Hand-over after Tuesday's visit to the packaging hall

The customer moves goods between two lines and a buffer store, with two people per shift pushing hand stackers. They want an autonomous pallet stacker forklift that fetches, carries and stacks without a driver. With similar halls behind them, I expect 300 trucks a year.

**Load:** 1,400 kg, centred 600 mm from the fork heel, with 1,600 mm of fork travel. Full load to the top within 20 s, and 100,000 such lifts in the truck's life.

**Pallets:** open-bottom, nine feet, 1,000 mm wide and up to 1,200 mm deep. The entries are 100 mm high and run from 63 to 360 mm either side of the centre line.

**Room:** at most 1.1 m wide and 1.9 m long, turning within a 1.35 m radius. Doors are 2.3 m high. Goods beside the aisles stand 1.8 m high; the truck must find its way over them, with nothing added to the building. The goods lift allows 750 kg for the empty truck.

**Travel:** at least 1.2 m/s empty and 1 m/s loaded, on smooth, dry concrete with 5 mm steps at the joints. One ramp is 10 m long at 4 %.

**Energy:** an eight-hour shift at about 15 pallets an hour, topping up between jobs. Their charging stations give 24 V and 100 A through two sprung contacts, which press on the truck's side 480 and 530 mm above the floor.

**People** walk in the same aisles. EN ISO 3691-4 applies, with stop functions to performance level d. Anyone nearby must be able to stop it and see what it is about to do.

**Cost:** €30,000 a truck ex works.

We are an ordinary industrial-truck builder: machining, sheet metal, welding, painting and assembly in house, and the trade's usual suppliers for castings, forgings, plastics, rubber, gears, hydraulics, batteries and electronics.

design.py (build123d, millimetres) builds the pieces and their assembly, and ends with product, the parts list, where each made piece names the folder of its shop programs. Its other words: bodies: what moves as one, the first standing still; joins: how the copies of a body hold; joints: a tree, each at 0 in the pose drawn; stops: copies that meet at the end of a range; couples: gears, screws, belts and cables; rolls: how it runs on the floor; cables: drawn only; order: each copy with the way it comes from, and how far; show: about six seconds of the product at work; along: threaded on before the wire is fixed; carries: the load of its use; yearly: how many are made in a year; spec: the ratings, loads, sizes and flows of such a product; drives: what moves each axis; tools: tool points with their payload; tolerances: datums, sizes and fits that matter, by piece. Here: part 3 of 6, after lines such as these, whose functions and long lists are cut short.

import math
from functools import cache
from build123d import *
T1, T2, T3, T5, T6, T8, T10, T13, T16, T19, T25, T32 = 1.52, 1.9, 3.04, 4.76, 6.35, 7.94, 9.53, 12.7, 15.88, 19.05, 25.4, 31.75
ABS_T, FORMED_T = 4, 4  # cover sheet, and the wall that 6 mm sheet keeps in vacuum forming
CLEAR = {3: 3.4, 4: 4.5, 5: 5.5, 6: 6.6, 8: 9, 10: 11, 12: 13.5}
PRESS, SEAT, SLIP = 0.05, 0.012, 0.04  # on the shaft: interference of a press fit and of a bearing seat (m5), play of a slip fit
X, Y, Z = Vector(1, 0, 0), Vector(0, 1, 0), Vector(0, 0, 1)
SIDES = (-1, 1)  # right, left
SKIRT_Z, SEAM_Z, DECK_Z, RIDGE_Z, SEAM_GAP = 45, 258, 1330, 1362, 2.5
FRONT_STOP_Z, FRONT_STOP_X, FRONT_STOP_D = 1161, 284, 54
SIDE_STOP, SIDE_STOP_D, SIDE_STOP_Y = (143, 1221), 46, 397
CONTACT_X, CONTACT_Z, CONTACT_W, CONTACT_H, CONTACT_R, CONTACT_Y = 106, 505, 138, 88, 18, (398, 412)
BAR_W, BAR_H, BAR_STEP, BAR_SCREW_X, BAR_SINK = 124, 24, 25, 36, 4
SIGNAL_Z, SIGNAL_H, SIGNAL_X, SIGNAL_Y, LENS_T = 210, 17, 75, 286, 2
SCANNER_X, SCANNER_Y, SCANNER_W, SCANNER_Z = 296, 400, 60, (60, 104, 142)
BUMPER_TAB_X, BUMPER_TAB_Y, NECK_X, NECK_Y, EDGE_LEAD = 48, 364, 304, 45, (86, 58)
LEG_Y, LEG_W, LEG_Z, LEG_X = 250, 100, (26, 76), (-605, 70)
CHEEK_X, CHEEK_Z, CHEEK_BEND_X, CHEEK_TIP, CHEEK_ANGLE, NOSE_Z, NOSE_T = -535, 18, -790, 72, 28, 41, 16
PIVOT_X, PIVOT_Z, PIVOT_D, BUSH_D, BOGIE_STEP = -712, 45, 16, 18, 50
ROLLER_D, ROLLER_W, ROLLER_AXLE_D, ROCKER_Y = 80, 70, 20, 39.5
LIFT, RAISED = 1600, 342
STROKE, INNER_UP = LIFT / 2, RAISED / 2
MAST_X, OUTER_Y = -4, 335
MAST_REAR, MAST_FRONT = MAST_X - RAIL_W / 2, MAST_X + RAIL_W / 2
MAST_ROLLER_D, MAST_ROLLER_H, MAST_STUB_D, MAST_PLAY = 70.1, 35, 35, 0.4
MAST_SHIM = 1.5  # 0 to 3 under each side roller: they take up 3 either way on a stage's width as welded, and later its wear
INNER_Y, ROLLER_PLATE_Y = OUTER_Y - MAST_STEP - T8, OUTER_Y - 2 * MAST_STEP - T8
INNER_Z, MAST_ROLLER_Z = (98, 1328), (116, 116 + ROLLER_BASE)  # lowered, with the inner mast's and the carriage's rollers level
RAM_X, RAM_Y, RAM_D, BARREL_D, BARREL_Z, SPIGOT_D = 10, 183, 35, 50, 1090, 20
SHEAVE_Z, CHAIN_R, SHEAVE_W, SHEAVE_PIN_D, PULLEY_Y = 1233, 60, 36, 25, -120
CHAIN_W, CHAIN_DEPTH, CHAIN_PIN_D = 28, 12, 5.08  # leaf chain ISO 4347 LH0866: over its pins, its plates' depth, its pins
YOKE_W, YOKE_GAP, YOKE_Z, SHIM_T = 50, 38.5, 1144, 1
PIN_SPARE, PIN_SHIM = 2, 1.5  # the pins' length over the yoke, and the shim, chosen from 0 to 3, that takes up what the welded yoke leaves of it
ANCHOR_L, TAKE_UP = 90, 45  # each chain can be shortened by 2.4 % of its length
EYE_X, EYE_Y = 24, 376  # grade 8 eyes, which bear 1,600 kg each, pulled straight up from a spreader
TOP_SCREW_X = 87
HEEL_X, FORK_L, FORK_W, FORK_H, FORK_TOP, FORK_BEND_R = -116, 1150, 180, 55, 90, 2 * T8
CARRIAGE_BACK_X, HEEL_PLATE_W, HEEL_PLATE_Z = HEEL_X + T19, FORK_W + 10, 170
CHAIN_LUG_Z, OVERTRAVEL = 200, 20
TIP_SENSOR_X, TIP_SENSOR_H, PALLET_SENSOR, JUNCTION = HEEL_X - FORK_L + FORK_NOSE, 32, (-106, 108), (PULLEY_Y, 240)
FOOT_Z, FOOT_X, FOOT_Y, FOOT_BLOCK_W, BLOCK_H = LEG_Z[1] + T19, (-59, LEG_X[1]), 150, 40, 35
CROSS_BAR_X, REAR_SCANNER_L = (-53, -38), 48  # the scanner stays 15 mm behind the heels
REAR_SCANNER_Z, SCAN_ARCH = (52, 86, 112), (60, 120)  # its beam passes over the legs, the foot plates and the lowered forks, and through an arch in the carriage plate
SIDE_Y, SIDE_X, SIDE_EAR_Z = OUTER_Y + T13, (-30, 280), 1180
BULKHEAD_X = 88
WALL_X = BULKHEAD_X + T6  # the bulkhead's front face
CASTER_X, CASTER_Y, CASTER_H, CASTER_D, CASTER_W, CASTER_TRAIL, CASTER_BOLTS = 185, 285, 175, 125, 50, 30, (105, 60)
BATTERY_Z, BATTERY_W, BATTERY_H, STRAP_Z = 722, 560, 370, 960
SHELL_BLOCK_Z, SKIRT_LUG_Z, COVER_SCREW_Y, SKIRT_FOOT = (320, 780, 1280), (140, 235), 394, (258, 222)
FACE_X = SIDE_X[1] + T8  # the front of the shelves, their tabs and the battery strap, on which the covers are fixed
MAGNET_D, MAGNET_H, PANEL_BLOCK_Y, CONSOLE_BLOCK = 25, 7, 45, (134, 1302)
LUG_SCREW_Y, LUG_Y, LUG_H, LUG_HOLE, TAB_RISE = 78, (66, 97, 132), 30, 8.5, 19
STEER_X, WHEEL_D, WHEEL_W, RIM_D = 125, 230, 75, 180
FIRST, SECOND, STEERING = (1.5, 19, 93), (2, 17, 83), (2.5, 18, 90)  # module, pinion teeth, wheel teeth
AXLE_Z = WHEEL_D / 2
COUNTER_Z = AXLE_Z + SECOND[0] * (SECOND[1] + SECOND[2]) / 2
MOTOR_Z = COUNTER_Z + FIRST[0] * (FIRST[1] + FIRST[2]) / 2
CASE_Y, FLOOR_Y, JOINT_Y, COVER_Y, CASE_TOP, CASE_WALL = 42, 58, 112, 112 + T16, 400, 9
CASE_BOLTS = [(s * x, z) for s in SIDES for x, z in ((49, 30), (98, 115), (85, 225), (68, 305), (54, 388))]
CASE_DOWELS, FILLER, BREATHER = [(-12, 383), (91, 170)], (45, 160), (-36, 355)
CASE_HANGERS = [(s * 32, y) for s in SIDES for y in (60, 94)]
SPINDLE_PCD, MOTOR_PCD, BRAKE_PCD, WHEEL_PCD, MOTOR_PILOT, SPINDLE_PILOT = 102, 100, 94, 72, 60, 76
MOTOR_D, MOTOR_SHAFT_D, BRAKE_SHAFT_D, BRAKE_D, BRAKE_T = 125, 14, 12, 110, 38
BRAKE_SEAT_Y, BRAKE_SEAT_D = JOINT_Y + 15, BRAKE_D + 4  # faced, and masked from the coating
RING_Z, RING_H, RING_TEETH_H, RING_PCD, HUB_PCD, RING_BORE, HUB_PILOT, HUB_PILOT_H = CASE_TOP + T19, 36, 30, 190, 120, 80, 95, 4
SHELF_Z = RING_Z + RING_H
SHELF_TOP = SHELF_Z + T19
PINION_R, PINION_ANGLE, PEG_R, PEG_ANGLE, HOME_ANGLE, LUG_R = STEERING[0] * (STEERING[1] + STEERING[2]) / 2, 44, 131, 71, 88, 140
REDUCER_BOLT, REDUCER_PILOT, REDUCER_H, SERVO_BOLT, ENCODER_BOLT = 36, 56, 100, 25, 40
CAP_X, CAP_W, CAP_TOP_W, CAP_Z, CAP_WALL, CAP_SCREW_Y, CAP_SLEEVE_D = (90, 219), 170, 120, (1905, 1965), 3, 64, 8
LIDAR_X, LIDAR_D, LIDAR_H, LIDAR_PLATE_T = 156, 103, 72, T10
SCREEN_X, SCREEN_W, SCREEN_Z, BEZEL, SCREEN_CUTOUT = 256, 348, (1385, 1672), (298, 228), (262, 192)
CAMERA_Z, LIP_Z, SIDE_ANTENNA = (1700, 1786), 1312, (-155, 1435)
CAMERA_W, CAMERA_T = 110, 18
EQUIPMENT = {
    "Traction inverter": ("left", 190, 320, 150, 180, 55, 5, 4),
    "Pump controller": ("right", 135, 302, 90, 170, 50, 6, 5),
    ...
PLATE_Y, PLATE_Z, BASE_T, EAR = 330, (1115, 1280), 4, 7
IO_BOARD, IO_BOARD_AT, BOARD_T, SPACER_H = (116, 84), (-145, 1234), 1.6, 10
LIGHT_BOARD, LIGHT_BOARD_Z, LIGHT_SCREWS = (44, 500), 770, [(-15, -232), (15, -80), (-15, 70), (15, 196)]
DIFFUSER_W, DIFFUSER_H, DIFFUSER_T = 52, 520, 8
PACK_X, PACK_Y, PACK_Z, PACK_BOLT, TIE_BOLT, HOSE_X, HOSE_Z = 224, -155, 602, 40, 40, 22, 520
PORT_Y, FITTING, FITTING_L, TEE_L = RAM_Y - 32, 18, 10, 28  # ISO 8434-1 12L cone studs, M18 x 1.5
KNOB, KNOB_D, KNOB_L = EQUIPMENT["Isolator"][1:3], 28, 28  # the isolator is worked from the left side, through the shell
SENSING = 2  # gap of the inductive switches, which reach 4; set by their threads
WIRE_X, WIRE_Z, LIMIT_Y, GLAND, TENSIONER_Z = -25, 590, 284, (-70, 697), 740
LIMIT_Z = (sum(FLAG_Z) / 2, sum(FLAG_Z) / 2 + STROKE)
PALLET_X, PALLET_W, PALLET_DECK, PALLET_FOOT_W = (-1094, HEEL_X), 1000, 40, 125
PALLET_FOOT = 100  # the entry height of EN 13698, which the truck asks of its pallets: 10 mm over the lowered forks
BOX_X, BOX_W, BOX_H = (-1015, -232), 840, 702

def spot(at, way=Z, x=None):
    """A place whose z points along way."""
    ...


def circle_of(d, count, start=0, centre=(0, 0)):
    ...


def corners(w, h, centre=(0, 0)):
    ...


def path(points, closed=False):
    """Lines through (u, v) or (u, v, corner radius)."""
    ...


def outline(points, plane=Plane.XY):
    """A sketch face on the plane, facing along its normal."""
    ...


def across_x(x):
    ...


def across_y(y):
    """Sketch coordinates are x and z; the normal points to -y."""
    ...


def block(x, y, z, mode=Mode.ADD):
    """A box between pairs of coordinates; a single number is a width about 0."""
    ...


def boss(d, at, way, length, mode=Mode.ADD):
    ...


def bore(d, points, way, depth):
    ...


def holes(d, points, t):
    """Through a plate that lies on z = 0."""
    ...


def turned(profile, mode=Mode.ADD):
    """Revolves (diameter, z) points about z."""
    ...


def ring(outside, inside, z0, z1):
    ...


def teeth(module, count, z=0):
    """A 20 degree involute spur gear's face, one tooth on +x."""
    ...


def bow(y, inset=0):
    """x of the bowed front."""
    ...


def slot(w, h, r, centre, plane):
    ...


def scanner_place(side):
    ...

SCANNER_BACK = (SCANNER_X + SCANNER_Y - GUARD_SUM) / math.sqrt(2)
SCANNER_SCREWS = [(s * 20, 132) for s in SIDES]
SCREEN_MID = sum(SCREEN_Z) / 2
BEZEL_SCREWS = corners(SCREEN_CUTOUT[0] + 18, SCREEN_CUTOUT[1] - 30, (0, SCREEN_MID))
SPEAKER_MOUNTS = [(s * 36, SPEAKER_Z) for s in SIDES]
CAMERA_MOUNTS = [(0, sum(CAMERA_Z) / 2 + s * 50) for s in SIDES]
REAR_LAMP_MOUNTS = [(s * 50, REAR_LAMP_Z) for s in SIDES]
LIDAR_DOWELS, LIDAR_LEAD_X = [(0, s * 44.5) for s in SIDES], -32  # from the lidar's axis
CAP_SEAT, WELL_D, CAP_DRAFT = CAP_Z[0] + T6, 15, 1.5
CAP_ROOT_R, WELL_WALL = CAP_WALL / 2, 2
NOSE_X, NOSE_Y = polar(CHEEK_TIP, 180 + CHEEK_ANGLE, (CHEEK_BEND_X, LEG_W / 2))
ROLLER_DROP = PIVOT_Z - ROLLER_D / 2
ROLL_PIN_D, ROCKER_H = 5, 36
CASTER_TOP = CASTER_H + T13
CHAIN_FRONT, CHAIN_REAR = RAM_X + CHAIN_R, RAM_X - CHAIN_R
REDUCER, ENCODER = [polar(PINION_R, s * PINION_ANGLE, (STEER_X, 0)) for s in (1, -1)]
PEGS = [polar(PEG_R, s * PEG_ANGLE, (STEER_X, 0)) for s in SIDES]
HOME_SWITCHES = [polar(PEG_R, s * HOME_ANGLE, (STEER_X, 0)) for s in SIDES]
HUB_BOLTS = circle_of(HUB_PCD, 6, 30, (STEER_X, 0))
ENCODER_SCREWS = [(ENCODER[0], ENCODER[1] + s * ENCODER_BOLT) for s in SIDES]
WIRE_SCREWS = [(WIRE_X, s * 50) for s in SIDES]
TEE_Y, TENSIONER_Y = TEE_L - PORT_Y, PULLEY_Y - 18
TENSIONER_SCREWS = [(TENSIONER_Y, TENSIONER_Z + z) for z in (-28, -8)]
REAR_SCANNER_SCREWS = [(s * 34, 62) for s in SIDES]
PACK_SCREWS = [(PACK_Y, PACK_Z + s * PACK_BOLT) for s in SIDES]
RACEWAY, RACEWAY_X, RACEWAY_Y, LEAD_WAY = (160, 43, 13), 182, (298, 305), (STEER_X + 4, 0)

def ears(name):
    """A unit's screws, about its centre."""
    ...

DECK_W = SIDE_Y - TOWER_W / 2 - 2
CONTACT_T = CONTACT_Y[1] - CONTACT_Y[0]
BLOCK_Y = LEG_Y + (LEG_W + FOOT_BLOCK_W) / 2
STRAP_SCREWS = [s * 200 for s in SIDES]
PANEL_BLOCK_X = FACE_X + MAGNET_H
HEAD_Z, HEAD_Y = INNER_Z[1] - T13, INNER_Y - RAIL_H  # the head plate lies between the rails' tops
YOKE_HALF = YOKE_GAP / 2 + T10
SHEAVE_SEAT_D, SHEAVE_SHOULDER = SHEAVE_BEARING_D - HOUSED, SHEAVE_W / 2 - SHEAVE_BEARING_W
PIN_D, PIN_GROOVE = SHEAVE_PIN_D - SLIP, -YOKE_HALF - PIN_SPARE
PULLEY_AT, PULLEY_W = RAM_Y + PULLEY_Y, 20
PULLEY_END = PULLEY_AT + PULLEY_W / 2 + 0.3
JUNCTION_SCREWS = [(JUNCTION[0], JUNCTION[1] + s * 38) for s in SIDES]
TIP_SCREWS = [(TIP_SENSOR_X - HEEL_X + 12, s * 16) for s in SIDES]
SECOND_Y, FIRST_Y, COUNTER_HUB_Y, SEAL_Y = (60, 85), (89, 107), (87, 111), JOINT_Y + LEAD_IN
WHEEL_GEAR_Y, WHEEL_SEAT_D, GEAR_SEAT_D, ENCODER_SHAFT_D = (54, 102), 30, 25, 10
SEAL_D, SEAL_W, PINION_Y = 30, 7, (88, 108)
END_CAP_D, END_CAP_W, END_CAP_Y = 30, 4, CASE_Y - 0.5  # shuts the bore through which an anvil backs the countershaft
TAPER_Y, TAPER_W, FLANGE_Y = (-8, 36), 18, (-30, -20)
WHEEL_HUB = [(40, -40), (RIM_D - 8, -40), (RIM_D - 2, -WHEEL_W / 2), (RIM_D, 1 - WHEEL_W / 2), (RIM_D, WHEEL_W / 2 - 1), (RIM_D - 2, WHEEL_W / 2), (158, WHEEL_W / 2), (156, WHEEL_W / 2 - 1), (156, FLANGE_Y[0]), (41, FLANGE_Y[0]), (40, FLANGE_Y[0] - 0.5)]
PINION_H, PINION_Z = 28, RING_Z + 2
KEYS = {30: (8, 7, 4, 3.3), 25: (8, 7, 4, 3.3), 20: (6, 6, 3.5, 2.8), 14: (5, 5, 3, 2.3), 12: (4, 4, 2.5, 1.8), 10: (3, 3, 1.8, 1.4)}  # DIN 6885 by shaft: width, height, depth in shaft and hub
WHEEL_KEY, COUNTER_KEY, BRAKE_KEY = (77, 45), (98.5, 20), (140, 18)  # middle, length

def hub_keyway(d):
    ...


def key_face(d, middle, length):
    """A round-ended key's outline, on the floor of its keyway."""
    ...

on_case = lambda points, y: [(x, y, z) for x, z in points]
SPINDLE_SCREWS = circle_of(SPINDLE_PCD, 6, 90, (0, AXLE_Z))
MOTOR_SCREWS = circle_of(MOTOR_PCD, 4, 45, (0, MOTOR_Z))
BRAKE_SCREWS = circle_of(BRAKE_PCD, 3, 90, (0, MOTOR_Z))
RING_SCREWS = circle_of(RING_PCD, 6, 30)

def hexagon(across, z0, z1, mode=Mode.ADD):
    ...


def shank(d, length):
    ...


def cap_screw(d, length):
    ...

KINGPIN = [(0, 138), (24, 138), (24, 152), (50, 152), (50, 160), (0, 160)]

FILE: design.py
@cache
def make_caster_plate():
    with BuildPart() as part:
        extrude(slot(130, 85, 10, (0, 0), Plane.XY.offset(CASTER_H)), -12)
        boss(82, (0, 0, 140), Z, CASTER_H - 152)
        turned([(0, 138), (24.1, 138), (24.1, 151.9), (50.1, 151.9), (50.1, 160), (0, 160)], Mode.SUBTRACT)
        bore(10, [(*p, CASTER_H) for p in corners(*CASTER_BOLTS)], -Z, 12)
    return part.part


@cache
def make_caster_fork():
    y, axle = CASTER_W / 2 + 0.5, CASTER_D / 2
    with BuildPart() as part:
        turned(KINGPIN)
        extrude(slot(80, 2 * y + 12, 5, (0, 0), Plane.XY.offset(131)), 7)
        for face in (-y, y + 6):
            extrude(outline([(35, 131), (-35, 131), (-CASTER_TRAIL - 22, axle - 18, 14), (-CASTER_TRAIL + 16, axle - 18, 14)], across_y(face)), 6)
        boss(15, (-CASTER_TRAIL, -y - 9, axle), Y, 2 * y + 18)
    return part.part


@cache
def make_caster_wheel():
    w = CASTER_W / 2
    with BuildPart() as part:
        turned([(15.1, -w), (40, -w), (46, 8 - w), (92, 8 - w), (98, -w), (CASTER_D, -w, 6), (CASTER_D, w, 6), (98, w), (92, w - 8), (46, w - 8), (40, w), (15.1, w)])
    return part.part


@cache
def make_tyre():
    w = WHEEL_W / 2
    with BuildPart() as part:
        turned([(RIM_D + 0.05, -w), (WHEEL_D, -w, 8), (WHEEL_D, w, 8), (RIM_D + 0.05, w)])
    return part.part


MOTOR_BACK, BRAKE_HUB_Y = -128, (130, 150)
MOTOR_TERMINALS = circle_of(30, 5, 0, (4, 0))


@cache
def make_traction_stator():
    with BuildPart() as part:
        turned([(20.1, MOTOR_BACK), (MOTOR_D, MOTOR_BACK, 5), (MOTOR_D, CASE_Y), (MOTOR_PILOT - SLIP, CASE_Y), (MOTOR_PILOT - SLIP, CASE_Y + 5), (20.1, CASE_Y + 5), (20.1, 10), (71, 10), (71, -104), (20.1, -104)])
        block((58, 74), (-24, 32), 52)  # terminal block
        for u, v in MOTOR_TERMINALS:
            boss(10, (74, u, v), X, 4)
        bore(8, [(*p, CASE_Y) for p in circle_of(MOTOR_PCD, 4, 45)], -Z, 18)
    return part.part


@cache
def make_traction_encoder():
    with BuildPart() as part:
        turned([(0, MOTOR_BACK - 22), (70, MOTOR_BACK - 22, 4), (70, MOTOR_BACK), (21, MOTOR_BACK), (21, MOTOR_BACK - 16), (0, MOTOR_BACK - 16)])
    return part.part


@cache
def make_traction_rotor():
    """Its shaft is plain under the seal, and stepped down for the brake so that the lip passes the keyway."""
    (step, end), d, small = BRAKE_HUB_Y, MOTOR_SHAFT_D - 0.02, BRAKE_SHAFT_D - 0.02
    groove = lambda over, floor, y: [(over, y), (floor, y), (floor, y + 1.1), (over, y + 1.1)]  # DIN 471
    with BuildPart() as part:
        turned([(0, MOTOR_BACK - 14), (20, MOTOR_BACK - 14), (20, -103.9), (70, -103.9), (70, 9.9), (20, 9.9), (20, PINION_Y[0]), (d, PINION_Y[0]), *groove(d, 13.4, PINION_Y[1]), (d, step - 1.5), (d - 0.8, step), (small, step), *groove(small, 11.5, end), (small, end + 4), (0, end + 4)])
        extrude(key_face(MOTOR_SHAFT_D, sum(PINION_Y) / 2, 16), KEYS[MOTOR_SHAFT_D][1])
        extrude(key_face(BRAKE_SHAFT_D, *BRAKE_KEY), KEYS[BRAKE_SHAFT_D][1], mode=Mode.SUBTRACT)
    return part.part


@cache
def make_breather():
    with BuildPart() as part:
        hexagon(14, 0, 5)
        turned([*shank(10, 8), (10, 5), (12, 5), (12, 12, 2), (0, 12)])
    return part.part


@cache
def make_end_cap():
    with BuildPart() as part:
        turned([(0, 0), (END_CAP_D, 0), (END_CAP_D, END_CAP_W - 0.5), (END_CAP_D - 1, END_CAP_W), (END_CAP_D - 4, END_CAP_W), (END_CAP_D - 4, 1.5), (0, 1.5)])
    return part.part


BRAKE_FACE_Y, BRAKE_END_Y, BRAKE_DISC_T, BRAKE_GAP, BRAKE_HEX = BRAKE_SEAT_Y + 4, BRAKE_SEAT_Y + BRAKE_T, 7, 0.2, 24


@cache
def make_brake_flange():
    """Its ground face is the disc's second friction face."""
    with BuildPart() as part:
        turned(ring(BRAKE_D, 36, BRAKE_SEAT_Y, BRAKE_FACE_Y))
        bore(CLEAR[5], [(*p, BRAKE_SEAT_Y) for p in circle_of(BRAKE_PCD, 3)], Z, BRAKE_T)
    return part.part

@cache
def make_brake():
    """Magnet, springs and armature, drawn released. Screwed in, its two release screws draw the armature back, so that a dead truck can be pushed."""
    armature, head = BRAKE_FACE_Y + BRAKE_DISC_T + BRAKE_GAP, BRAKE_END_Y - 6
    with BuildPart() as part:
        turned([(76, BRAKE_FACE_Y), (BRAKE_D, BRAKE_FACE_Y), (BRAKE_D, BRAKE_END_Y, 3), (36, BRAKE_END_Y), (36, armature), (76, armature)])
        bore(CLEAR[5], [(*p, BRAKE_FACE_Y) for p in circle_of(BRAKE_PCD, 3)], Z, BRAKE_T)
        bore(10, [(*p, head) for p in circle_of(BRAKE_PCD, 3) + circle_of(72, 2, 90)], Z, 6)
        with Locations(*[(*p, head) for p in circle_of(72, 2, 90)]):
            add(cap_screw(5, 20))
    return part.part


@cache
def make_brake_hub():
    with BuildPart() as part:
        hexagon(BRAKE_HEX, *BRAKE_HUB_Y)
        turned(ring(BRAKE_SHAFT_D, 0, *BRAKE_HUB_Y), Mode.SUBTRACT)
        hub_keyway(BRAKE_SHAFT_D)
    return part.part


@cache
def make_brake_disc():
    """Lined on both faces; it floats along the hub, between the flange and the armature."""
    low = BRAKE_FACE_Y + BRAKE_GAP / 2
    with BuildPart() as part:
        boss(72, (0, 0, low), Z, BRAKE_DISC_T)
        hexagon(BRAKE_HEX + SLIP, *BRAKE_HUB_Y, Mode.SUBTRACT)
    return part.part


@cache
def make_slewing_gear():
    with BuildPart() as part:
        extrude(teeth(*STEERING[::2]), RING_TEETH_H, dir=Z)
        turned([(0, 0), (160.1, 0), (160.1, 11), (170.1, 17), (160.1, 23), (160.1, RING_TEETH_H), (0, RING_TEETH_H)], Mode.SUBTRACT)
        holes(CLEAR[8], RING_SCREWS, RING_TEETH_H)
        bore(14, [(*p, RING_TEETH_H) for p in RING_SCREWS], -Z, 9)
    return part.part


@cache
def make_slewing_hub():
    with BuildPart() as part:
        turned([(RING_BORE, 4), (160, 4), (160, 11), (170, 17), (160, 23), (160, RING_H), (HUB_PILOT - SLIP, RING_H), (HUB_PILOT - SLIP, RING_H + HUB_PILOT_H), (RING_BORE, RING_H + HUB_PILOT_H)])
        bore(10, [(*p, RING_H) for p in circle_of(HUB_PCD, 6, 30)], -Z, 22)
    return part.part


PINION_DROP = PINION_Z - SHELF_TOP


@cache
def make_reducer_case():
    with BuildPart() as part:
        turned([(0, -8), (REDUCER_PILOT, -8), (REDUCER_PILOT, 0), (70, 0), (70, REDUCER_H - 14), (0, REDUCER_H - 14)])
        extrude(slot(2 * REDUCER_BOLT + 14, 2 * REDUCER_BOLT + 14, 7, (0, 0), Plane.XY), 10)
        extrude(slot(62, 62, 7, (0, 0), Plane.XY.offset(REDUCER_H)), -14)
        turned([(0, -8), (26.1, -8), (26.1, 19.9), (50.1, 19.9), (50.1, 40.1), (12.1, 40.1), (12.1, 59.9), (24.1, 59.9), (24.1, 97.1), (16, 97.1), (16, REDUCER_H), (0, REDUCER_H)], Mode.SUBTRACT)
        holes(CLEAR[6], corners(2 * REDUCER_BOLT, 2 * REDUCER_BOLT), 10)
        bore(5, [(*p, REDUCER_H) for p in corners(2 * SERVO_BOLT, 2 * SERVO_BOLT)], -Z, 12)
    return part.part


@cache
def make_reducer_output():
    shoulder = PINION_DROP + PINION_H
    with BuildPart() as part:
        turned([(0, PINION_DROP + 1), (20 - SLIP, PINION_DROP + 1), (20 - SLIP, shoulder), (26, shoulder), (26, 20), (50, 20), (50, 40), (0, 40)])
        extrude(key_face(20, PINION_DROP + 15, 20), KEYS[20][1])
        bore(6, [(0, 0, PINION_DROP + 1)], Z, 18)
    return part.part


@cache
def make_reducer_input():
    with BuildPart() as part:
        turned([(0, 40.5), (12, 40.5), (12, 60), (24, 60), (24, 97), (14, 97), (14, 72), (0, 72)])
    return part.part


@cache
def make_steering_stator():
    with BuildPart() as part:
        extrude(slot(60, 60, 5, (0, 0), Plane.XY), 120)
        for x, y in corners(2 * SERVO_BOLT + 14, 2 * SERVO_BOLT + 14):
            block((x - 13, x + 13), (y - 13, y + 13), (8, 120), Mode.SUBTRACT)
        block(32, (30, 38), (70, 112))  # terminals
        turned([(0, 0), (14.1, 0), (14.1, 15.9), (31, 15.9), (31, 86.1), (10.1, 86.1), (10.1, 106), (0, 106)], Mode.SUBTRACT)
        holes(CLEAR[5], corners(2 * SERVO_BOLT, 2 * SERVO_BOLT), 8)
    return part.part


@cache
def make_steering_rotor():
    with BuildPart() as part:
        turned([(0, -25), (14, -25), (14, 16), (30, 16), (30, 86), (10, 86), (10, 105), (0, 105)])
    return part.part


@cache
def make_steering_encoder():
    with BuildPart() as part:
        turned([(10.1, -8), (REDUCER_PILOT, -8), (REDUCER_PILOT, 0), (58, 0), (58, 42, 3), (0, 42), (0, 24.1), (30.1, 24.1), (30.1, 19.9), (10.1, 19.9)])
        for s in SIDES:
            extrude(slot(16, 24, 5, (0, s * (ENCODER_BOLT - 4)), Plane.XY), 4)
        holes(CLEAR[6], [(0, s * ENCODER_BOLT) for s in SIDES], 4)
    return part.part


@cache
def make_encoder_shaft():
    """The washer seats on its end, so that the pinion is keyed and shut in, and no clamp depends on the plastic."""
    d, shoulder = ENCODER_SHAFT_D - SLIP, PINION_DROP + PINION_H + 0.1
    with BuildPart() as part:
        turned([(0, PINION_DROP), (d - 1, PINION_DROP), (d, PINION_DROP + 0.5), (d, shoulder), (15, shoulder), (15, -10), (d, -10), (d, 20), (30, 20), (30, 24), (0, 24)])
        extrude(key_face(ENCODER_SHAFT_D, PINION_DROP + 15, 20), KEYS[ENCODER_SHAFT_D][1])
        bore(4, [(0, 0, PINION_DROP)], Z, 12)
    return part.part


SENSOR_L, SHIM_SEAT = 45, 20


@cache
def make_barrel_sensor():
    with BuildPart() as part:
        turned([(0, 0), (12, 0), (12, SENSOR_L), (9, SENSOR_L), (9, SENSOR_L + 8), (0, SENSOR_L + 8)])
    return part.part


@cache
def make_roller_bolt():
    """Welded in bare, in a jig, when its frame has cooled: round its collar on a roller pad, from behind in a roller plate."""
    with BuildPart() as part:
        turned([(0, -T8), (MAST_STUB_D - 0.1, -T8), (MAST_STUB_D - 0.1, 0), (48, 0), (48, 10.4), (40, 10.4), (40, 30.6), (28, 30.6), (28, 16), (0, 16)])
    return part.part


@cache
def make_roller_insert():
    """Keeps the ring on, and holds the side roller and its shims; all of them come out while the bolt is welded."""
    with BuildPart() as part:
        turned([(0, 17), (28.03, 17), (28.03, 30.6), (48, 30.6), (48, 33.5), (22, 33.5), (22, SHIM_SEAT), (0, SHIM_SEAT)])
    return part.part


@cache
def make_side_roller():
    """With its holder, as one solid."""
    low, high = SHIM_SEAT + MAST_SHIM, MAST_ROLLER_H + MAST_SHIM
    with BuildPart() as part:
        turned([(0, low), (22.02, low), (22.02, high - 3), (16, high), (0, high)])
    return part.part


@cache
def make_roller_ring():
    with BuildPart() as part:
        turned([(40.1, 10.5), (MAST_ROLLER_D, 10.5, 1.5), (MAST_ROLLER_D, 33.5, 1.5), (48.2, 33.5), (48.2, 30.5), (40.1, 30.5)])
    return part.part


GLAND_L, COLLAR_L = 60, 20
RAM_FOOT = BARREL_Z - GLAND_L - COLLAR_L - STROKE


@cache
def barrel(side):
    with BuildPart() as part:
        turned([(0, FOOT_Z - 17), (SPIGOT_D, FOOT_Z - 17), (SPIGOT_D, FOOT_Z), (BARREL_D, FOOT_Z), (BARREL_D, BARREL_Z, 2), (RAM_D + 0.1, BARREL_Z), (RAM_D + 0.1, BARREL_Z - GLAND_L), (42, BARREL_Z - GLAND_L), (42, RAM_FOOT), (0, RAM_FOOT)])
        boss(20, (HOSE_X - RAM_X, -side * 19, HOSE_Z), -side * Y, RAM_Y - PORT_Y - 19)  # port with its hose-burst valve
        boss(FITTING, (HOSE_X - RAM_X, side * (PORT_Y - RAM_Y), HOSE_Z), -side * Y, FITTING_L)
    return part.part


@cache
def make_ram():
    with BuildPart() as part:
        turned([(0, RAM_FOOT), (41.9, RAM_FOOT), (41.9, RAM_FOOT + COLLAR_L), (RAM_D, RAM_FOOT + COLLAR_L), (RAM_D, YOKE_Z), (SPIGOT_D, YOKE_Z), (SPIGOT_D, YOKE_Z + 17), (0, YOKE_Z + 17)])
    return part.part


ANCHOR_H, ANCHOR_W, ANCHOR_PIN_L = 40, CHAIN_W + 2, CHAIN_W + 6
ANCHOR_SLOT_W, ANCHOR_SLOT_STEP = 4.4, 8.5  # three slots take the pairs of plates of an LH0866 inner link (ISO 4347)


@cache
def make_chain_anchor():
    with BuildPart() as part:
        turned([*shank(12, ANCHOR_L), (12, 0), (0, 0)])
        block(18, ANCHOR_W, (0, ANCHOR_H))
        with GridLocations(0, ANCHOR_SLOT_STEP, 1, 3):
            block(18, ANCHOR_SLOT_W, (ANCHOR_H - 18, ANCHOR_H), Mode.SUBTRACT)
        boss(CHAIN_PIN_D, (0, -ANCHOR_PIN_L / 2, ANCHOR_H - 8), Y, ANCHOR_PIN_L)
    return part.part


PUMP_PORT, PUMP_STUDS = (45, 0, -62), [(s * 14, -135) for s in SIDES]


@cache
def make_manifold():
    with BuildPart() as part:
        block(116, 60, 120)
        block((WALL_X - PACK_X, -58), 36, 110)  # foot
        boss(36, (30, 0, 60), Z, 30)  # lowering valve's coil
        boss(22, (-25, 0, 60), Z, 18)  # relief valve
        boss(22, PUMP_PORT, Z, 2)  # pressure port
        boss(FITTING, PUMP_PORT, -Z, FITTING_L)
        boss(100, (0, 30, 0), Y, 12)  # the tank's spigot
        bore(10, [(WALL_X - PACK_X, 0, s * PACK_BOLT) for s in SIDES], X, 22)
        bore(6, [(0, -30, s * TIE_BOLT) for s in SIDES], Y, 20)
    return part.part


@cache
def make_pump_motor():
    with BuildPart() as part:
        boss(114, (0, -30, 0), -Y, 142)
        fillet(part.edges().sort_by(Axis.Y)[0], 10)
        for p in PUMP_STUDS:
            boss(10, (*p, -50), -Z, 14)
        bore(CLEAR[6], [(0, -30, s * TIE_BOLT) for s in SIDES], -Y, 142)
        bore(11, [(0, -165, s * TIE_BOLT) for s in SIDES], -Y, 7)
    return part.part


@cache
def make_oil_tank():
    """3 litres; the rams draw 1.5."""
    with BuildPart() as part:
        extrude(slot(128, 150, 25, (0, 0), across_y(30)), -180)
        boss(26, (44, 112, 55), X + Z, 36)  # filler and breather, leaning out from under the battery
        extrude(slot(122, 144, 22, (0, 0), across_y(33)), -174, mode=Mode.SUBTRACT)
        bore(100, [(0, 30, 0)], Y, 3)
    return part.part


NUT_L, FERRULE_L, ELBOW_R = 16, 30, 18
ELBOW_END = (ELBOW_R + 4 + FERRULE_L, 0, NUT_L + ELBOW_R)


def swivel_nut():
    hexagon(22, 0, NUT_L)
    bore(FITTING, [(0, 0, 0)], Z, FITTING_L)


@cache
def make_tee():
    with BuildPart() as part:
        swivel_nut()
        block(20, 20, (NUT_L, TEE_L + 12))
        boss(FITTING, (0, 0, TEE_L + 12), Z, FITTING_L)
        boss(16, (0, 0, TEE_L), X, 14)
        boss(FITTING, (14, 0, TEE_L), X, FITTING_L)
    return part.part


@cache
def make_hose_end():
    with BuildPart() as part:
        swivel_nut()
        turned([(0, NUT_L), (12, NUT_L), (12, NUT_L + 4), (20, NUT_L + 4), (20, NUT_L + 4 + FERRULE_L), (0, NUT_L + 4 + FERRULE_L)])
    return part.part


@cache
def make_hose_elbow():
    with BuildPart() as part:
        swivel_nut()
        sweep(Face(Wire.make_circle(6, Plane.XY.offset(NUT_L))), Plane.XZ * path([(0, NUT_L), (0, ELBOW_END[2], ELBOW_R), ELBOW_END[::2]]))
        boss(20, ELBOW_END, -X, FERRULE_L)
    return part.part


BATTERY_SOCKET = (250, -57)
BATTERY_POLES = [(BATTERY_SOCKET[0] + x, BATTERY_SOCKET[1] + y) for x, y in ((0, 22), (0, -22), (0, 0), (14, 11))]  # plus, minus, its CAN bus, and the pilot contacts that wake it


@cache
def make_battery():
    with BuildPart() as part:
        block((WALL_X, SIDE_X[1]), BATTERY_W, (0, BATTERY_H))
        fillet(part.edges().filter_by(Axis.Z), 6)
        extrude(slot(36, 76, 6, BATTERY_SOCKET, Plane.XY.offset(BATTERY_H)), 6)  # DIN 43589 socket
        for s in SIDES:  # grips
            block((150, 230), (s * (BATTERY_W / 2 - 15), s * BATTERY_W / 2), (BATTERY_H - 70, BATTERY_H - 40), Mode.SUBTRACT)
        bore(6, [(SIDE_X[1], y, STRAP_Z - BATTERY_Z) for y in STRAP_SCREWS], -X, 12)
    return part.part


def terminals(name):
    """A unit's studs, then its sockets, in rows on its front; the isolator's are on its back."""
    w, h, depth, studs, sockets = EQUIPMENT[name][3:]
    count = studs + sockets
    columns = min(int((w - 4 * EAR) // 19), count if count < 5 or not studs else studs)
    rows = math.ceil(count / columns)
    rise = min(h / rows, 36)
    return [((k % columns - (columns - 1) / 2) * 19, ((rows - 1) / 2 - k // columns) * rise, -T13 - 6 if name == "Isolator" else depth + 6) for k in range(count)]


@cache
def unit(name):
    w, h, depth, studs, sockets = EQUIPMENT[name][3:]
    with BuildPart() as part:
        extrude(slot(w, h, 4, (0, 0), Plane.XY), BASE_T)
        extrude(slot(w - 4 * EAR, h, 4, (0, 0), Plane.XY.offset(BASE_T)), depth - BASE_T)
        for k, (u, v, top) in enumerate(terminals(name)):
            if k < studs:
                boss(12, (u, v, min(top, 0)), Z, abs(top))
            else:
                block((u - 7, u + 7), (v - 5, v + 5), (0, top))
        if name == "Isolator":
            boss(KNOB_D, (0, 0, depth), Z, KNOB_L - 12)
            block(KNOB_D - 2, 8, (depth, depth + KNOB_L))
        holes(CLEAR[5], ears(name), BASE_T)
    return part.part


CHARGE_TERMINALS = [(u, EQUIPMENT["Charge socket"][4] / 2 + 6, 38) for u in (-20, 0, 20)]  # plus, minus, pilot


@cache
def make_charge_socket():
    """Its flap lies flush with the shell, and its leads leave upward."""
    w, h, depth = EQUIPMENT["Charge socket"][3:6]
    with BuildPart() as part:
        extrude(slot(w, h, 4, (0, 0), Plane.XY), BASE_T)
        extrude(slot(w - 4 * EAR, h, 4, (0, 0), Plane.XY), depth - 3)
        extrude(slot(w - 4 * EAR - 6, h - 10, 4, (0, 2), Plane.XY), depth)
        for at in CHARGE_TERMINALS:
            boss(12, at, -Y, 6)
        holes(CLEAR[5], ears("Charge socket"), BASE_T)
    return part.part


@cache
def make_scanner_body():
    low, neck, top = SCANNER_Z
    w = SCANNER_W / 2
    with BuildPart() as part:
        extrude(outline([(-w, -w), (w, -w, 8), (w, w, 8), (-w, w)], Plane.XY.offset(neck)), top - neck)
        block((-SCANNER_BACK, -w), SCANNER_W - 6, (top - 17, top - 2))  # its bracket
        bore(4, [(-SCANNER_BACK, *p) for p in SCANNER_SCREWS], X, 12)
    return part.part


@cache
def make_scanner_window():
    with BuildPart() as part:
        turned([(0, SCANNER_Z[0]), (46, SCANNER_Z[0], 4), (56, SCANNER_Z[1]), (0, SCANNER_Z[1])])
    return part.part


@cache
def make_rear_scanner():
    low, neck, top = REAR_SCANNER_Z
    with BuildPart() as part:
        block((-REAR_SCANNER_L, 0), 50, (low, neck))
        block((-4, 0), 82, (54, 70))
        boss(40, (-27, 0, neck), Z, top - neck)
        bore(CLEAR[5], [(0, *p) for p in REAR_SCANNER_SCREWS], -X, 4)
    return part.part


LIDAR_BAND = (14, 54)


@cache
def make_lidar():
    with BuildPart() as part:
        turned([(0, 0), (LIDAR_D, 0), (LIDAR_D, LIDAR_BAND[0]), (94, LIDAR_BAND[0]), (94, LIDAR_BAND[1]), (LIDAR_D, LIDAR_BAND[1]), (LIDAR_D, LIDAR_H, 4), (0, LIDAR_H)])
        holes(6, [(0, 0)], 11)
        holes(4.1, LIDAR_DOWELS, 5)
    return part.part


BEZEL_T = 7


@cache
def make_screen():
    with BuildPart() as part:
        extrude(slot(*BEZEL, 6, (0, 0), Plane.XY), BEZEL_T)
        extrude(slot(SCREEN_CUTOUT[0] - 2, SCREEN_CUTOUT[1] - 2, 4, (0, 0), Plane.XY), -26)
        block(248, 186, (BEZEL_T - 2, BEZEL_T), Mode.SUBTRACT)
        holes(4, [(y, z - SCREEN_MID) for y, z in BEZEL_SCREWS], 5.5)
    return part.part


@cache
def make_screen_glass():
    with BuildPart() as part:
        block(248, 186, (BEZEL_T - 2, BEZEL_T - 0.5))
    return part.part


@cache
def make_speaker():
    with BuildPart() as part:
        extrude(slot(84, 60, 14, (0, 0), Plane.XY), 3)
        turned([(0, -24), (32, -24), (32, -12), (50, 0), (58, 0), (58, 7), (50, 7), (20, 3), (0, 4)])
        holes(CLEAR[4], [(y, 0) for y, z in SPEAKER_MOUNTS], 3)
    return part.part


@cache
def make_camera():
    h = (CAMERA_Z[1] - CAMERA_Z[0]) / 2
    with BuildPart() as part:
        extrude(outline([(-h, 0), (h, 0), (h, 5), (-12, CAMERA_T, 4), (-h, 10)], Plane.YZ), CAMERA_W / 2, both=True)
        block(16, 114, (0, 3))
        holes(CLEAR[4], [(0, z - sum(CAMERA_Z) / 2) for y, z in CAMERA_MOUNTS], 3)
    return part.part


@cache
def make_signal_lamp():
    with BuildPart() as part:
        extrude(slot(114, 30, 4, (0, 0), Plane.XY), 3)
        extrude(slot(84, 30, 4, (0, 0), Plane.XY), 15)
        holes(CLEAR[4], [(y, 0) for y, z in REAR_LAMP_MOUNTS], 3)
    return part.part


@cache
def antenna(length):
    with BuildPart() as part:
        turned([(0, -8), (4, -8), (4, 0), (9, 0), (9, 14), (7, 18), (6, length, 2), (0, length)])
    return part.part


BUTTON_BACK = 30


@cache
def control(kind):
    """A 22 mm panel control, on the panel's face."""
    heads = {"stop": [(30, 0), (30, 5), (20, 5), (20, 12), (40, 14), (40, 22, 3), (24, 26), (0, 26)], "push": [(30, 0), (30, 12, 2), (24, 12), (24, 15, 2), (0, 15)], "key": [(30, 0), (30, 12, 2), (0, 12)], "knob": [(30, 0), (30, 3), (42, 4), (42, 20, 3), (0, 20)]}
    with BuildPart() as part:
        turned([(0, -BUTTON_BACK), (20, -BUTTON_BACK), (20, -14), (22, -14), (22, 0), *heads[kind]])
        if kind == "key":
            extrude(slot(22, 22, 8, (0, 21), Plane.XZ), 1.5, both=True)
    return part.part


@cache
def make_service_socket():
    with BuildPart() as part:
        turned([(0, -18), (16, -18), (16, 0), (21, 0), (20, 2), (0, 2)])
        block(9, 3.5, (-5, 2), Mode.SUBTRACT)
    return part.part


WIRE_OUTLET = 92


@cache
def make_wire_encoder():
    with BuildPart() as part:
        block(30, 114, (0, 4))
        extrude(outline([(-40, 4), (40, 4), (40, 84, 20), (-40, 84, 20)], Plane.YZ), 20, both=True)
        boss(10, (0, 0, 84), Z, WIRE_OUTLET - 84)
        holes(CLEAR[6], [(0, y) for x, y in WIRE_SCREWS], 4)
    return part.part


@cache
def make_cable_tensioner():
    """A sprung rod with a clamp; the cable hangs slack below it, so that the chains' wear doesn't load it."""
    x, y = CHAIN_FRONT - BULKHEAD_X, PULLEY_Y - TENSIONER_Y
    with BuildPart() as part:
        block((-4, 0), 16, (-36, 100))
        block((x - 9, -4), 18, (0, 100))
        boss(6, (x, 0, 100), Z, 14)
        block((x - 6, x + 6), (-6, y + 7), (110, 130))
        bore(5.2, [(x, y, 110)], Z, 20)
        bore(CLEAR[5], [(0, 0, z - TENSIONER_Z) for y, z in TENSIONER_SCREWS], -X, 4)
    return part.part


@cache
def make_wire_clip():
    with BuildPart() as part:
        turned([*shank(6, 12), (6, 0), (10, 0), (10, 5), (4, 9), (0, 9)])
    return part.part


@cache
def make_gland():
    with BuildPart() as part:
        hexagon(15, 0, 5)
        turned([(0, -8), (12, -8), (12, 5), (14, 5), (14, 16), (10, 20), (0, 20)])
        bore(6.5, [(0, 0, -8)], Z, 28)
    return part.part


@cache
def make_cap_sleeve():
    with BuildPart() as part:
        turned([(6.3, -CAP_WALL), (CAP_SLEEVE_D - 0.2, -CAP_WALL), (CAP_SLEEVE_D - 0.2, 0), (WELL_D - 2 * CAP_ROOT_R, 0), (WELL_D - 2 * CAP_ROOT_R, 1), (6.3, 1)])
    return part.part


@cache
def make_magnet():
    with BuildPart() as part:
        turned([*shank(6, 10), (6, 0), (MAGNET_D, 0, 1), (MAGNET_D, MAGNET_H), (0, MAGNET_H)])
    return part.part


@cache
def edging(w, h, r, t):
    """A rubber lining for a cable way through a plate t thick."""
    rim = lambda more, z: slot(w + 2 * more, h + 2 * more, r + more, (0, 0), Plane.XY.offset(z))
    with BuildPart() as part:
        extrude(rim(0, 0), t)
        for z in (-1.5, t):
            extrude(rim(2, z), 1.5)
        extrude(rim(-1.5, -1.5), t + 3, mode=Mode.SUBTRACT)
    return part.part


@cache
def make_grommet():
    with BuildPart() as part:
        turned([(5, -1.5), (10, -1.5), (10, 0), (8, 0), (8, T3), (10, T3), (10, T3 + 1.5), (5, T3 + 1.5)])
    return part.part


@cache
def make_junction_box():
    with BuildPart() as part:
        block(16, 90, (0, 4))
        extrude(slot(48, 62, 4, (0, 0), Plane.XY), 24)
        holes(CLEAR[5], [(0, z - JUNCTION[1]) for y, z in JUNCTION_SCREWS], 4)
    return part.part


@cache
def make_tip_sensor():
    with BuildPart() as part:
        block((-8, 24), 44, (-TIP_SENSOR_H, 0))
        boss(12, (-8, 0, 8 - TIP_SENSOR_H), -X, 2)  # looks out under the nose
        bore(4, [(12, y, 0) for x, y in TIP_SCREWS], -Z, 10)
    return part.part


@cache
def make_eye_bolt():
    with BuildPart() as part:
        turned([*shank(12, 20.5), (12, 0), (30, 0), (28, 8), (0, 8)])
        with Locations(spot((0, 0, 26), X)):
            Torus(21, 6)
    return part.part


@cache
def make_pallet():
    """Nine feet under a gridded deck; the deck's underside is z = 0."""
    long, foot = PALLET_X[1] - PALLET_X[0], PALLET_FOOT_W
    feet = [(i * (long - foot - 30) / 2, j * (PALLET_W - foot - 30) / 2) for i in (-1, 0, 1) for j in (-1, 0, 1)]
    cells = [(u, v) for u in range(-414, 415, 69) for v in range(-426, 427, 71) if all(max(abs(u - x), abs(v - y)) > 90 for x, y in feet)]
    windows = [slot(52, 54, 0, c, Plane.XY) for c in cells] + [slot(foot - 22, foot - 22, 8, c, Plane.XY) for c in feet]
    with BuildPart() as cup:
        extrude(slot(foot, foot, 14, (0, 0), Plane.XY), -PALLET_FOOT, taper=3)
        extrude(slot(foot - 22, foot - 22, 8, (0, 0), Plane.XY), 5 - PALLET_FOOT, mode=Mode.SUBTRACT)
        extrude(slot(foot - 44, foot - 44, 10, (0, 0), Plane.XY.offset(5 - PALLET_FOOT)), PALLET_FOOT - 5 + PALLET_DECK)  # its core rises to the deck's top
    with BuildPart() as part:
        extrude(Face(slot(long, PALLET_W, 20, (0, 0), Plane.XY).outer_wire(), [w.outer_wire() for w in windows]), PALLET_DECK, dir=Z)
        fillet(part.faces().sort_by(Axis.Z)[-1].outer_wire().edges(), 5)
        with Locations(*feet):
            add(cup.part)
    return part.part


@cache
def make_box():
    with BuildPart() as part:
        block(BOX_X, BOX_W, (0, BOX_H))
        block((BOX_X[0] + 5, BOX_X[1] - 5), BOX_W - 10, (5, BOX_H - 5), Mode.SUBTRACT)
    return part.part


# ---------------------------------------------------------------- where each copy stands

HERE = [Location()]
INNER, CARRIAGE = Pos(0, 0, INNER_UP), Pos(0, 0, RAISED)
UNIT = Pos(STEER_X, 0, 0)
at_z = lambda z: [Pos(0, 0, z)]
at_x = lambda x: [Location(across_x(x))]
flat_pair = lambda z, t: [Pos(0, 0, z + t) * Rot(180, 0, 0), Pos(0, 0, z)]  # right and left: one plate, turned over
facing = lambda y: [Pos(MAST_X, s * y, 0) * Rot(0, 0, 90 + 90 * s) for s in SIDES]
upon = lambda points, z, way=Z: [spot((*p, z), way) for p in points]
against = lambda points, x, way=X: [spot((x, *p), way, Y) for p in points]
on_shaft = lambda z, y=0: spot((STEER_X, y, z), Y, Z)
in_case = lambda points, y, way=Y: [UNIT * spot(p, way) for p in on_case(points, y)]
LEGS = [Pos(0, s * LEG_Y, 0) for s in SIDES]
PIVOTS = [spot((PIVOT_X, s * LEG_Y, PIVOT_Z), -Y, X) for s in SIDES]
ROLLERS = [at * Pos(s * BOGIE_STEP, -ROLLER_DROP, 0) for at in PIVOTS for s in SIDES]
CASTERS = [Pos(CASTER_X, s * CASTER_Y, 0) for s in SIDES]
SHEAVES = [INNER * spot((RAM_X, s * RAM_Y, SHEAVE_Z), -s * Y, X) for s in SIDES]
MAST_ROLLERS = [stage * spot((MAST_X, s * y, z), s * Y) for stage, y in ((INNER, INNER_Y + T8), (CARRIAGE, ROLLER_PLATE_Y)) for s in SIDES for z in MAST_ROLLER_Z]
ANCHORS = [Pos(CHAIN_FRONT, s * RAM_Y, SHELF_TOP + TAKE_UP + 6) for s in SIDES] + [CARRIAGE * Pos(CHAIN_REAR, s * RAM_Y, CHAIN_LUG_Z + T19) for s in SIDES]
ANCHOR_SEATS = [Pos(CHAIN_FRONT, s * RAM_Y, SHELF_TOP) for s in SIDES] + ANCHORS[2:]
FORKS = [CARRIAGE * Pos(HEEL_X, s * LEG_Y, FORK_TOP) for s in SIDES]
SCANNERS = [scanner_place(s) for s in SIDES]
SIGNALS = [Pos(0, 0, SIGNAL_Z) * Rot(180, 0, 0), Pos(0, 0, SIGNAL_Z)]
STOPS = [spot((SIDE_STOP[0], s * SIDE_STOP_Y, SIDE_STOP[1]), s * Y, X) for s in SIDES] + [spot((FRONT_STOP_X, 0, FRONT_STOP_Z), X)]
CONTACTS = spot((CONTACT_X, -CONTACT_Y[0], CONTACT_Z), -Y, X)
BAR_TOP = CONTACT_T - BAR_SINK + T6
DIFFUSER = spot((bow(DIFFUSER_W / 2, FORMED_T) - DIFFUSER_T, 0, LIGHT_BOARD_Z), X, Y)
PLATE_X = WALL_X + T6
IO = spot((PLATE_X + SPACER_H, *IO_BOARD_AT), X, Y)
SHELL_BLOCKS = [(s * COVER_SCREW_Y, z) for s in SIDES for z in SHELL_BLOCK_Z]
SKIRT_LUGS = [(s * COVER_SCREW_Y, z) for s in SIDES for z in SKIRT_LUG_Z]
CONSOLE_BLOCKS = [(s * CONSOLE_BLOCK[0], CONSOLE_BLOCK[1]) for s in SIDES]
LUG_Z = (SHELF_TOP + TAB_RISE, BATTERY_Z - T6 - TAB_RISE, STRAP_Z)
PANEL_BLOCKS = [Pos(PANEL_BLOCK_X, s * PANEL_BLOCK_Y, z) * Rot(90 - 90 * s, 0, 0) for s in SIDES for z in (SHELF_Z + T19 / 2, STRAP_Z)]
MAGNETS = [spot(at.position, -X) for at in PANEL_BLOCKS]
STEERING_MOTOR = Pos(*REDUCER, SHELF_TOP + REDUCER_H)
meshing = lambda centre, angle, z: Pos(*centre, z) * Rot(0, 0, angle + 180 + 180 / STEERING[1])
PACK = Pos(PACK_X, PACK_Y, PACK_Z)
TEE = spot((HOSE_X, -PORT_Y, HOSE_Z), Y, X)
TOP_BLOCKS = [spot((TOP_SCREW_X, s * COVER_SCREW_Y, DECK_Z - T19), -Z, Y) for s in SIDES]


def unit_place(name):
    wall, u, z = EQUIPMENT[name][:3]
    return {"left": spot((u, OUTER_Y, z), -Y, X), "right": spot((u, -OUTER_Y, z), Y, -X), "outside": spot((u, SIDE_Y, z), Y, -X), "bay": spot((WALL_X, u, z), X, Y), "plate": spot((PLATE_X, u, z), X, Y)}[wall]


PLACES = {
    # Chassis
    "Leg": LEGS,
    "Right cheek": LEGS,
    "Left cheek": LEGS,
    "Nose block": [at * Pos(NOSE_X, 0, NOSE_Z) for at in LEGS],
    "Cross bar": HERE,
    "Foot plate": flat_pair(LEG_Z[1], T19),
    "Foot block": [Pos(0, s * BLOCK_Y, LEG_Z[1] - BLOCK_H) for s in SIDES],
    "Bumper lug": [Pos(BUMPER_TAB_X, s * BUMPER_TAB_Y, SKIRT_Z) * Rot(0, 0, 90 - 90 * s) for s in SIDES],
    "Outer upright": facing(OUTER_Y),
    "Right side plate": [Location(across_y(-OUTER_Y))],
    "Left side plate": [Location(across_y(SIDE_Y))],
    "Caster shelf": flat_pair(CASTER_H, T13),
    "Drive shelf": at_z(SHELF_Z),
    "Bay guard": HERE,
    "Bulkhead": at_x(BULKHEAD_X),
    "Battery shelf": at_z(BATTERY_Z - T6),
    "Wing": [Pos(T5, 0, 0) * Rot(0, 0, 180) * at_x(0)[0], *at_x(0)],
    "Eye pad": flat_pair(DECK_Z - T19, T19),
    "Deck": [Pos(0, s * (SIDE_Y - DECK_W / 2), 0) for s in SIDES],

    "Panel tab": [spot((FACE_X - T8, s * LUG_SCREW_Y, z), X, up * Y) for s in SIDES for z, up in zip(LUG_Z, (1, -1))],
    "Stop bracket": [spot((SIDE_STOP[0], s * SIDE_Y, SIDE_STOP[1]), s * Y, X) for s in SIDES],
    "Contact bracket": [spot((CONTACT_X, -SIDE_Y, CONTACT_Z), -Y, X)],
    "Drive shelf edging": [Pos(RACEWAY_X, s * RACEWAY_Y[0], SHELF_Z) for s in SIDES],
    "Battery shelf edging": [Pos(RACEWAY_X, s * RACEWAY_Y[1], BATTERY_Z - T6) for s in SIDES],
    "Motor lead grommet": upon([LEAD_WAY], SHELF_Z),
    "Eye bolt": [Pos(EYE_X, s * EYE_Y, DECK_Z) for s in SIDES],
    # Bogies and casters
    "Pivot bush": [at * Pos(0, 0, s * (LEG_W / 2 + T10 - 5)) for at in PIVOTS for s in SIDES],
    "Pivot pin": [spot(at.position, s * Y, Z) for s, at in zip(SIDES, PIVOTS)],
    "Rocker": [at * Pos(0, 0, z) for at in PIVOTS for z in (-ROCKER_Y - T10, ROCKER_Y)],
    "Roll pin": [spot((PIVOT_X, s * LEG_Y + t * (ROCKER_Y + T10 / 2), PIVOT_Z + ROCKER_H / 2), Z) for s in SIDES for t in (1, -1)],
    "Roller axle": ROLLERS,
    "Roller spacer": [at * Pos(0, 0, z) for at in ROLLERS for z in (-ROCKER_Y, ROLLER_W / 2)],
    "Load roller": ROLLERS,
    "Roller bearing inner": [at * Pos(0, 0, z) for at in ROLLERS for z in (-ROLLER_W / 2, ROLLER_W / 2 - 14)],
    "Roller bearing outer": [at * Pos(0, 0, z) for at in ROLLERS for z in (-ROLLER_W / 2, ROLLER_W / 2 - 14)],
    "Caster plate": CASTERS,
    "Caster fork": CASTERS,
    "Caster wheel": [at * spot((-CASTER_TRAIL, 0, CASTER_D / 2), Y) for at in CASTERS],
    "Caster screw": [at * Pos(*p, CASTER_TOP) for at in CASTERS for p in corners(*CASTER_BOLTS)],
    # Traction
    "Gear case": [UNIT],
    "Gear cover": [UNIT],
    "Cover dowel": in_case(CASE_DOWELS, JOINT_Y - 10),
    "Cover screw": in_case(CASE_BOLTS, COVER_Y),
    "Filler plug": in_case([FILLER], COVER_Y),
    "Breather": in_case([BREATHER], COVER_Y),
    "Spindle": [on_shaft(AXLE_Z)],
    "Spindle screw": in_case(SPINDLE_SCREWS, 30, -Y),
    "Wheel bearing cup": [on_shaft(AXLE_Z, y) for y in TAPER_Y],
    "Wheel bearing cone": [on_shaft(AXLE_Z, y) for y in TAPER_Y],
    "Wheel seal": [on_shaft(AXLE_Z, -17)],
    "Wheel shaft": [on_shaft(AXLE_Z)],
    "Bearing spacer": [on_shaft(AXLE_Z, TAPER_Y[0] + TAPER_W)],
    "Wheel key": [on_shaft(AXLE_Z) * Rot(0, 0, turn) for turn in (0, 180)],
    "Wheel gear": [on_shaft(AXLE_Z)],
    "Shaft washer": [on_shaft(AXLE_Z, WHEEL_GEAR_Y[1])],
    "Shaft screw": [on_shaft(AXLE_Z, WHEEL_GEAR_Y[1] + T8)],
    "Wheel hub": [on_shaft(AXLE_Z)],
    "Drive tyre": [on_shaft(AXLE_Z)],
    "Wheel screw": [on_shaft(AXLE_Z) * spot((*p, WHEEL_HUB[0][1]), -Z) for p in circle_of(WHEEL_PCD, 5)],
    "Countershaft": [on_shaft(COUNTER_Z)],
    "Counter key": [on_shaft(COUNTER_Z) * Rot(0, 0, turn) for turn in (0, 180)],
    "Counter gear": [on_shaft(COUNTER_Z)],
    "Counter shim": [on_shaft(COUNTER_Z, COUNTER_HUB_Y[1])],
    "Counter bearing inner": [on_shaft(COUNTER_Z, y) for y in (FLOOR_Y - 12, JOINT_Y)],
    "Counter bearing outer": [on_shaft(COUNTER_Z, y) for y in (FLOOR_Y - 12, JOINT_Y)],
    "End cap": [on_shaft(COUNTER_Z, END_CAP_Y)],
    "Traction motor stator": [on_shaft(MOTOR_Z)],
    "Traction motor rotor": [on_shaft(MOTOR_Z)],
    "Traction encoder": [on_shaft(MOTOR_Z)],
    "Motor screw": in_case(MOTOR_SCREWS, FLOOR_Y),
    "Motor pinion": [on_shaft(MOTOR_Z)],
    "Pinion circlip": [on_shaft(MOTOR_Z, PINION_Y[1])],
    "Pinion seal": [on_shaft(MOTOR_Z, SEAL_Y)],
    "Brake flange": [on_shaft(MOTOR_Z)],
    "Brake": [on_shaft(MOTOR_Z)],
    "Brake key": [on_shaft(MOTOR_Z)],
    "Brake hub": [on_shaft(MOTOR_Z)],
    "Brake disc": [on_shaft(MOTOR_Z)],
    "Brake circlip": [on_shaft(MOTOR_Z, BRAKE_HUB_Y[1])],
    "Brake screw": in_case(BRAKE_SCREWS, BRAKE_END_Y - 6),
    # Steering
    "Steering plate": [UNIT * Pos(0, 0, CASE_TOP)],
    "Hanger screw": [UNIT * at for at in upon(CASE_HANGERS, RING_Z)],
    "Slewing gear": [UNIT * Pos(0, 0, RING_Z)],
    "Slewing hub": [UNIT * Pos(0, 0, RING_Z)],
    "Ring screw": [UNIT * at for at in upon(RING_SCREWS, RING_Z + RING_TEETH_H - 9)],
    "Hub screw": upon(HUB_BOLTS, SHELF_TOP),
    "Stop peg": upon(PEGS, SHELF_Z),
    "Home switch": upon(HOME_SWITCHES, RING_Z + SENSING),
    "Steering reducer case": [Pos(*REDUCER, SHELF_TOP)],
    "Steering reducer output": [meshing(REDUCER, PINION_ANGLE, SHELF_TOP)],
    "Steering reducer input": [Pos(*REDUCER, SHELF_TOP)],
    "Reducer screw": upon(corners(2 * REDUCER_BOLT, 2 * REDUCER_BOLT, REDUCER), SHELF_TOP + 10),
    "Steering pinion": [meshing(REDUCER, PINION_ANGLE, PINION_Z)],
    "Pinion washer": upon([REDUCER], PINION_Z, -Z),
    "Pinion screw with thread lock": upon([REDUCER], PINION_Z - T5, -Z),
    "Steering motor stator": [STEERING_MOTOR],
    "Steering motor rotor": [STEERING_MOTOR],
    "Servo screw": [STEERING_MOTOR * Pos(*p, 8) for p in corners(2 * SERVO_BOLT, 2 * SERVO_BOLT)],
    "Steering encoder": [Pos(*ENCODER, SHELF_TOP)],
    "Encoder shaft": [meshing(ENCODER, -PINION_ANGLE, SHELF_TOP)],
    "Encoder pinion": [meshing(ENCODER, -PINION_ANGLE, PINION_Z)],
    "Encoder washer": upon([ENCODER], PINION_Z, -Z),
    "Encoder end screw": upon([ENCODER], PINION_Z - 1.5, -Z),
    "Encoder screw": upon(ENCODER_SCREWS + WIRE_SCREWS, SHELF_TOP + 4),
    # Mast and lift
    "Inner upright": [INNER * at for at in facing(INNER_Y)],
    "Roller pad": [INNER * spot((MAST_X, s * INNER_Y, z), s * Y, -s * X) for s in SIDES for z in MAST_ROLLER_Z],
    "Head plate": [INNER * Pos(MAST_X, 0, HEAD_Z)],
    "Portal": [INNER * at_x(MAST_FRONT)[0]],
    "Yoke cheek": [INNER * spot((RAM_X, s * (RAM_Y + y), 0), -s * Y, s * X) for s in SIDES for y in (-YOKE_GAP / 2, YOKE_HALF)],
    "Yoke block": [INNER * Pos(RAM_X, s * RAM_Y, YOKE_Z) for s in SIDES],
    "Ram set screw": [INNER * spot((RAM_X - SPIGOT_D / 2 - 16, s * RAM_Y, YOKE_Z + T19 / 2), -X) for s in SIDES],
    "Mast roller bolt": MAST_ROLLERS,
    "Mast roller ring": MAST_ROLLERS,
    "Mast roller insert": MAST_ROLLERS,
    "Mast roller shim": [at * Pos(0, 0, SHIM_SEAT) for at in MAST_ROLLERS],
    "Mast side roller": MAST_ROLLERS,
    "Sheave": SHEAVES,
    "Sheave bearing inner": [at * Pos(0, 0, z) for at in SHEAVES for z in (-SHEAVE_W / 2, SHEAVE_SHOULDER)],
    "Sheave bearing outer": [at * Pos(0, 0, z) for at in SHEAVES for z in (-SHEAVE_W / 2, SHEAVE_SHOULDER)],
    "Sheave shim": [at * Pos(0, 0, z) for at in SHEAVES for z in (-SHEAVE_W / 2 - SHIM_T, SHEAVE_W / 2)],
    "Pulley pin": SHEAVES[:1],
    "Sheave pin": SHEAVES[1:],
    "Pin shim": [at * Pos(0, 0, -YOKE_HALF - PIN_SHIM) for at in SHEAVES],
    "Sheave circlip": [at * Pos(0, 0, PIN_GROOVE - 1.25) for at in SHEAVES],
    "Cable pulley": [SHEAVES[0] * Pos(0, 0, PULLEY_AT)],
    "Pulley circlip": [SHEAVES[0] * Pos(0, 0, PULLEY_END + 0.05)],
    "Right cylinder barrel": [Pos(RAM_X, -RAM_Y, 0)],
    "Left cylinder barrel": [Pos(RAM_X, RAM_Y, 0)],
    "Right cylinder ram": [INNER * Pos(RAM_X, -RAM_Y, 0)],
    "Left cylinder ram": [INNER * Pos(RAM_X, RAM_Y, 0)],
    "Barrel set screw": [spot((RAM_X, s * (RAM_Y - SPIGOT_D / 2 - 16), FOOT_Z - T19 / 2), -s * Y) for s in SIDES],
    "Chain anchor": ANCHORS,
    "Anchor nut": [at * spot((0, 0, -T19), -Z, Y) for at in ANCHOR_SEATS],
    "Anchor lock nut": [at * Rot(0, 0, 90) for at in ANCHOR_SEATS[:2]],
    "Pump manifold": [PACK],
    "Pump motor": [PACK],
    "Tie bolt": [PACK * spot((0, -165, s * TIE_BOLT), -Y) for s in SIDES],
    "Oil tank": [PACK],
    "Pack screw with thread lock": against(PACK_SCREWS, BULKHEAD_X, -X),
    "Hose tee": [TEE],
    "Hose end": [TEE * spot((14, 0, TEE_L), X, Z)],
    "Hose elbow": [TEE * spot((0, 0, TEE_L + 12), Z, -Y), spot((HOSE_X, PORT_Y, HOSE_Z), -Y, Z), PACK * spot(PUMP_PORT, -Z, -X)],
    "Height encoder": [Pos(WIRE_X, 0, SHELF_TOP)],
    "Wire clip": [CARRIAGE * spot((WIRE_X, 0, WIRE_Z), -Z)],
    "Limit switch": against([(LIMIT_Y, z) for z in LIMIT_Z], MAST_FRONT + T10 + SENSING),
    "Cable gland": against([GLAND], WALL_X),
    "Cable tensioner": [Pos(BULKHEAD_X, TENSIONER_Y, TENSIONER_Z)],
    "Tensioner screw": against(TENSIONER_SCREWS, BULKHEAD_X - 4, -X),
    # Carriage
    "Carriage plate": [CARRIAGE * at_x(CARRIAGE_BACK_X)[0]],
    "Heel plate": [CARRIAGE * at for at in against([(s * LEG_Y, 0) for s in SIDES], HEEL_X)],
    "Roller plate": [CARRIAGE * Location(across_y(y)) for y in (T16 - ROLLER_PLATE_Y, ROLLER_PLATE_Y)],
    "Wire arm": [CARRIAGE * Location(across_y(T13 / 2))],
    "Chain lug": [CARRIAGE * Pos(0, s * RAM_Y, CHAIN_LUG_Z) for s in SIDES],
    "Fork": FORKS,
    "Fork rib": [at * rib for at in FORKS for rib in flat_pair(-FORK_H, T19)],
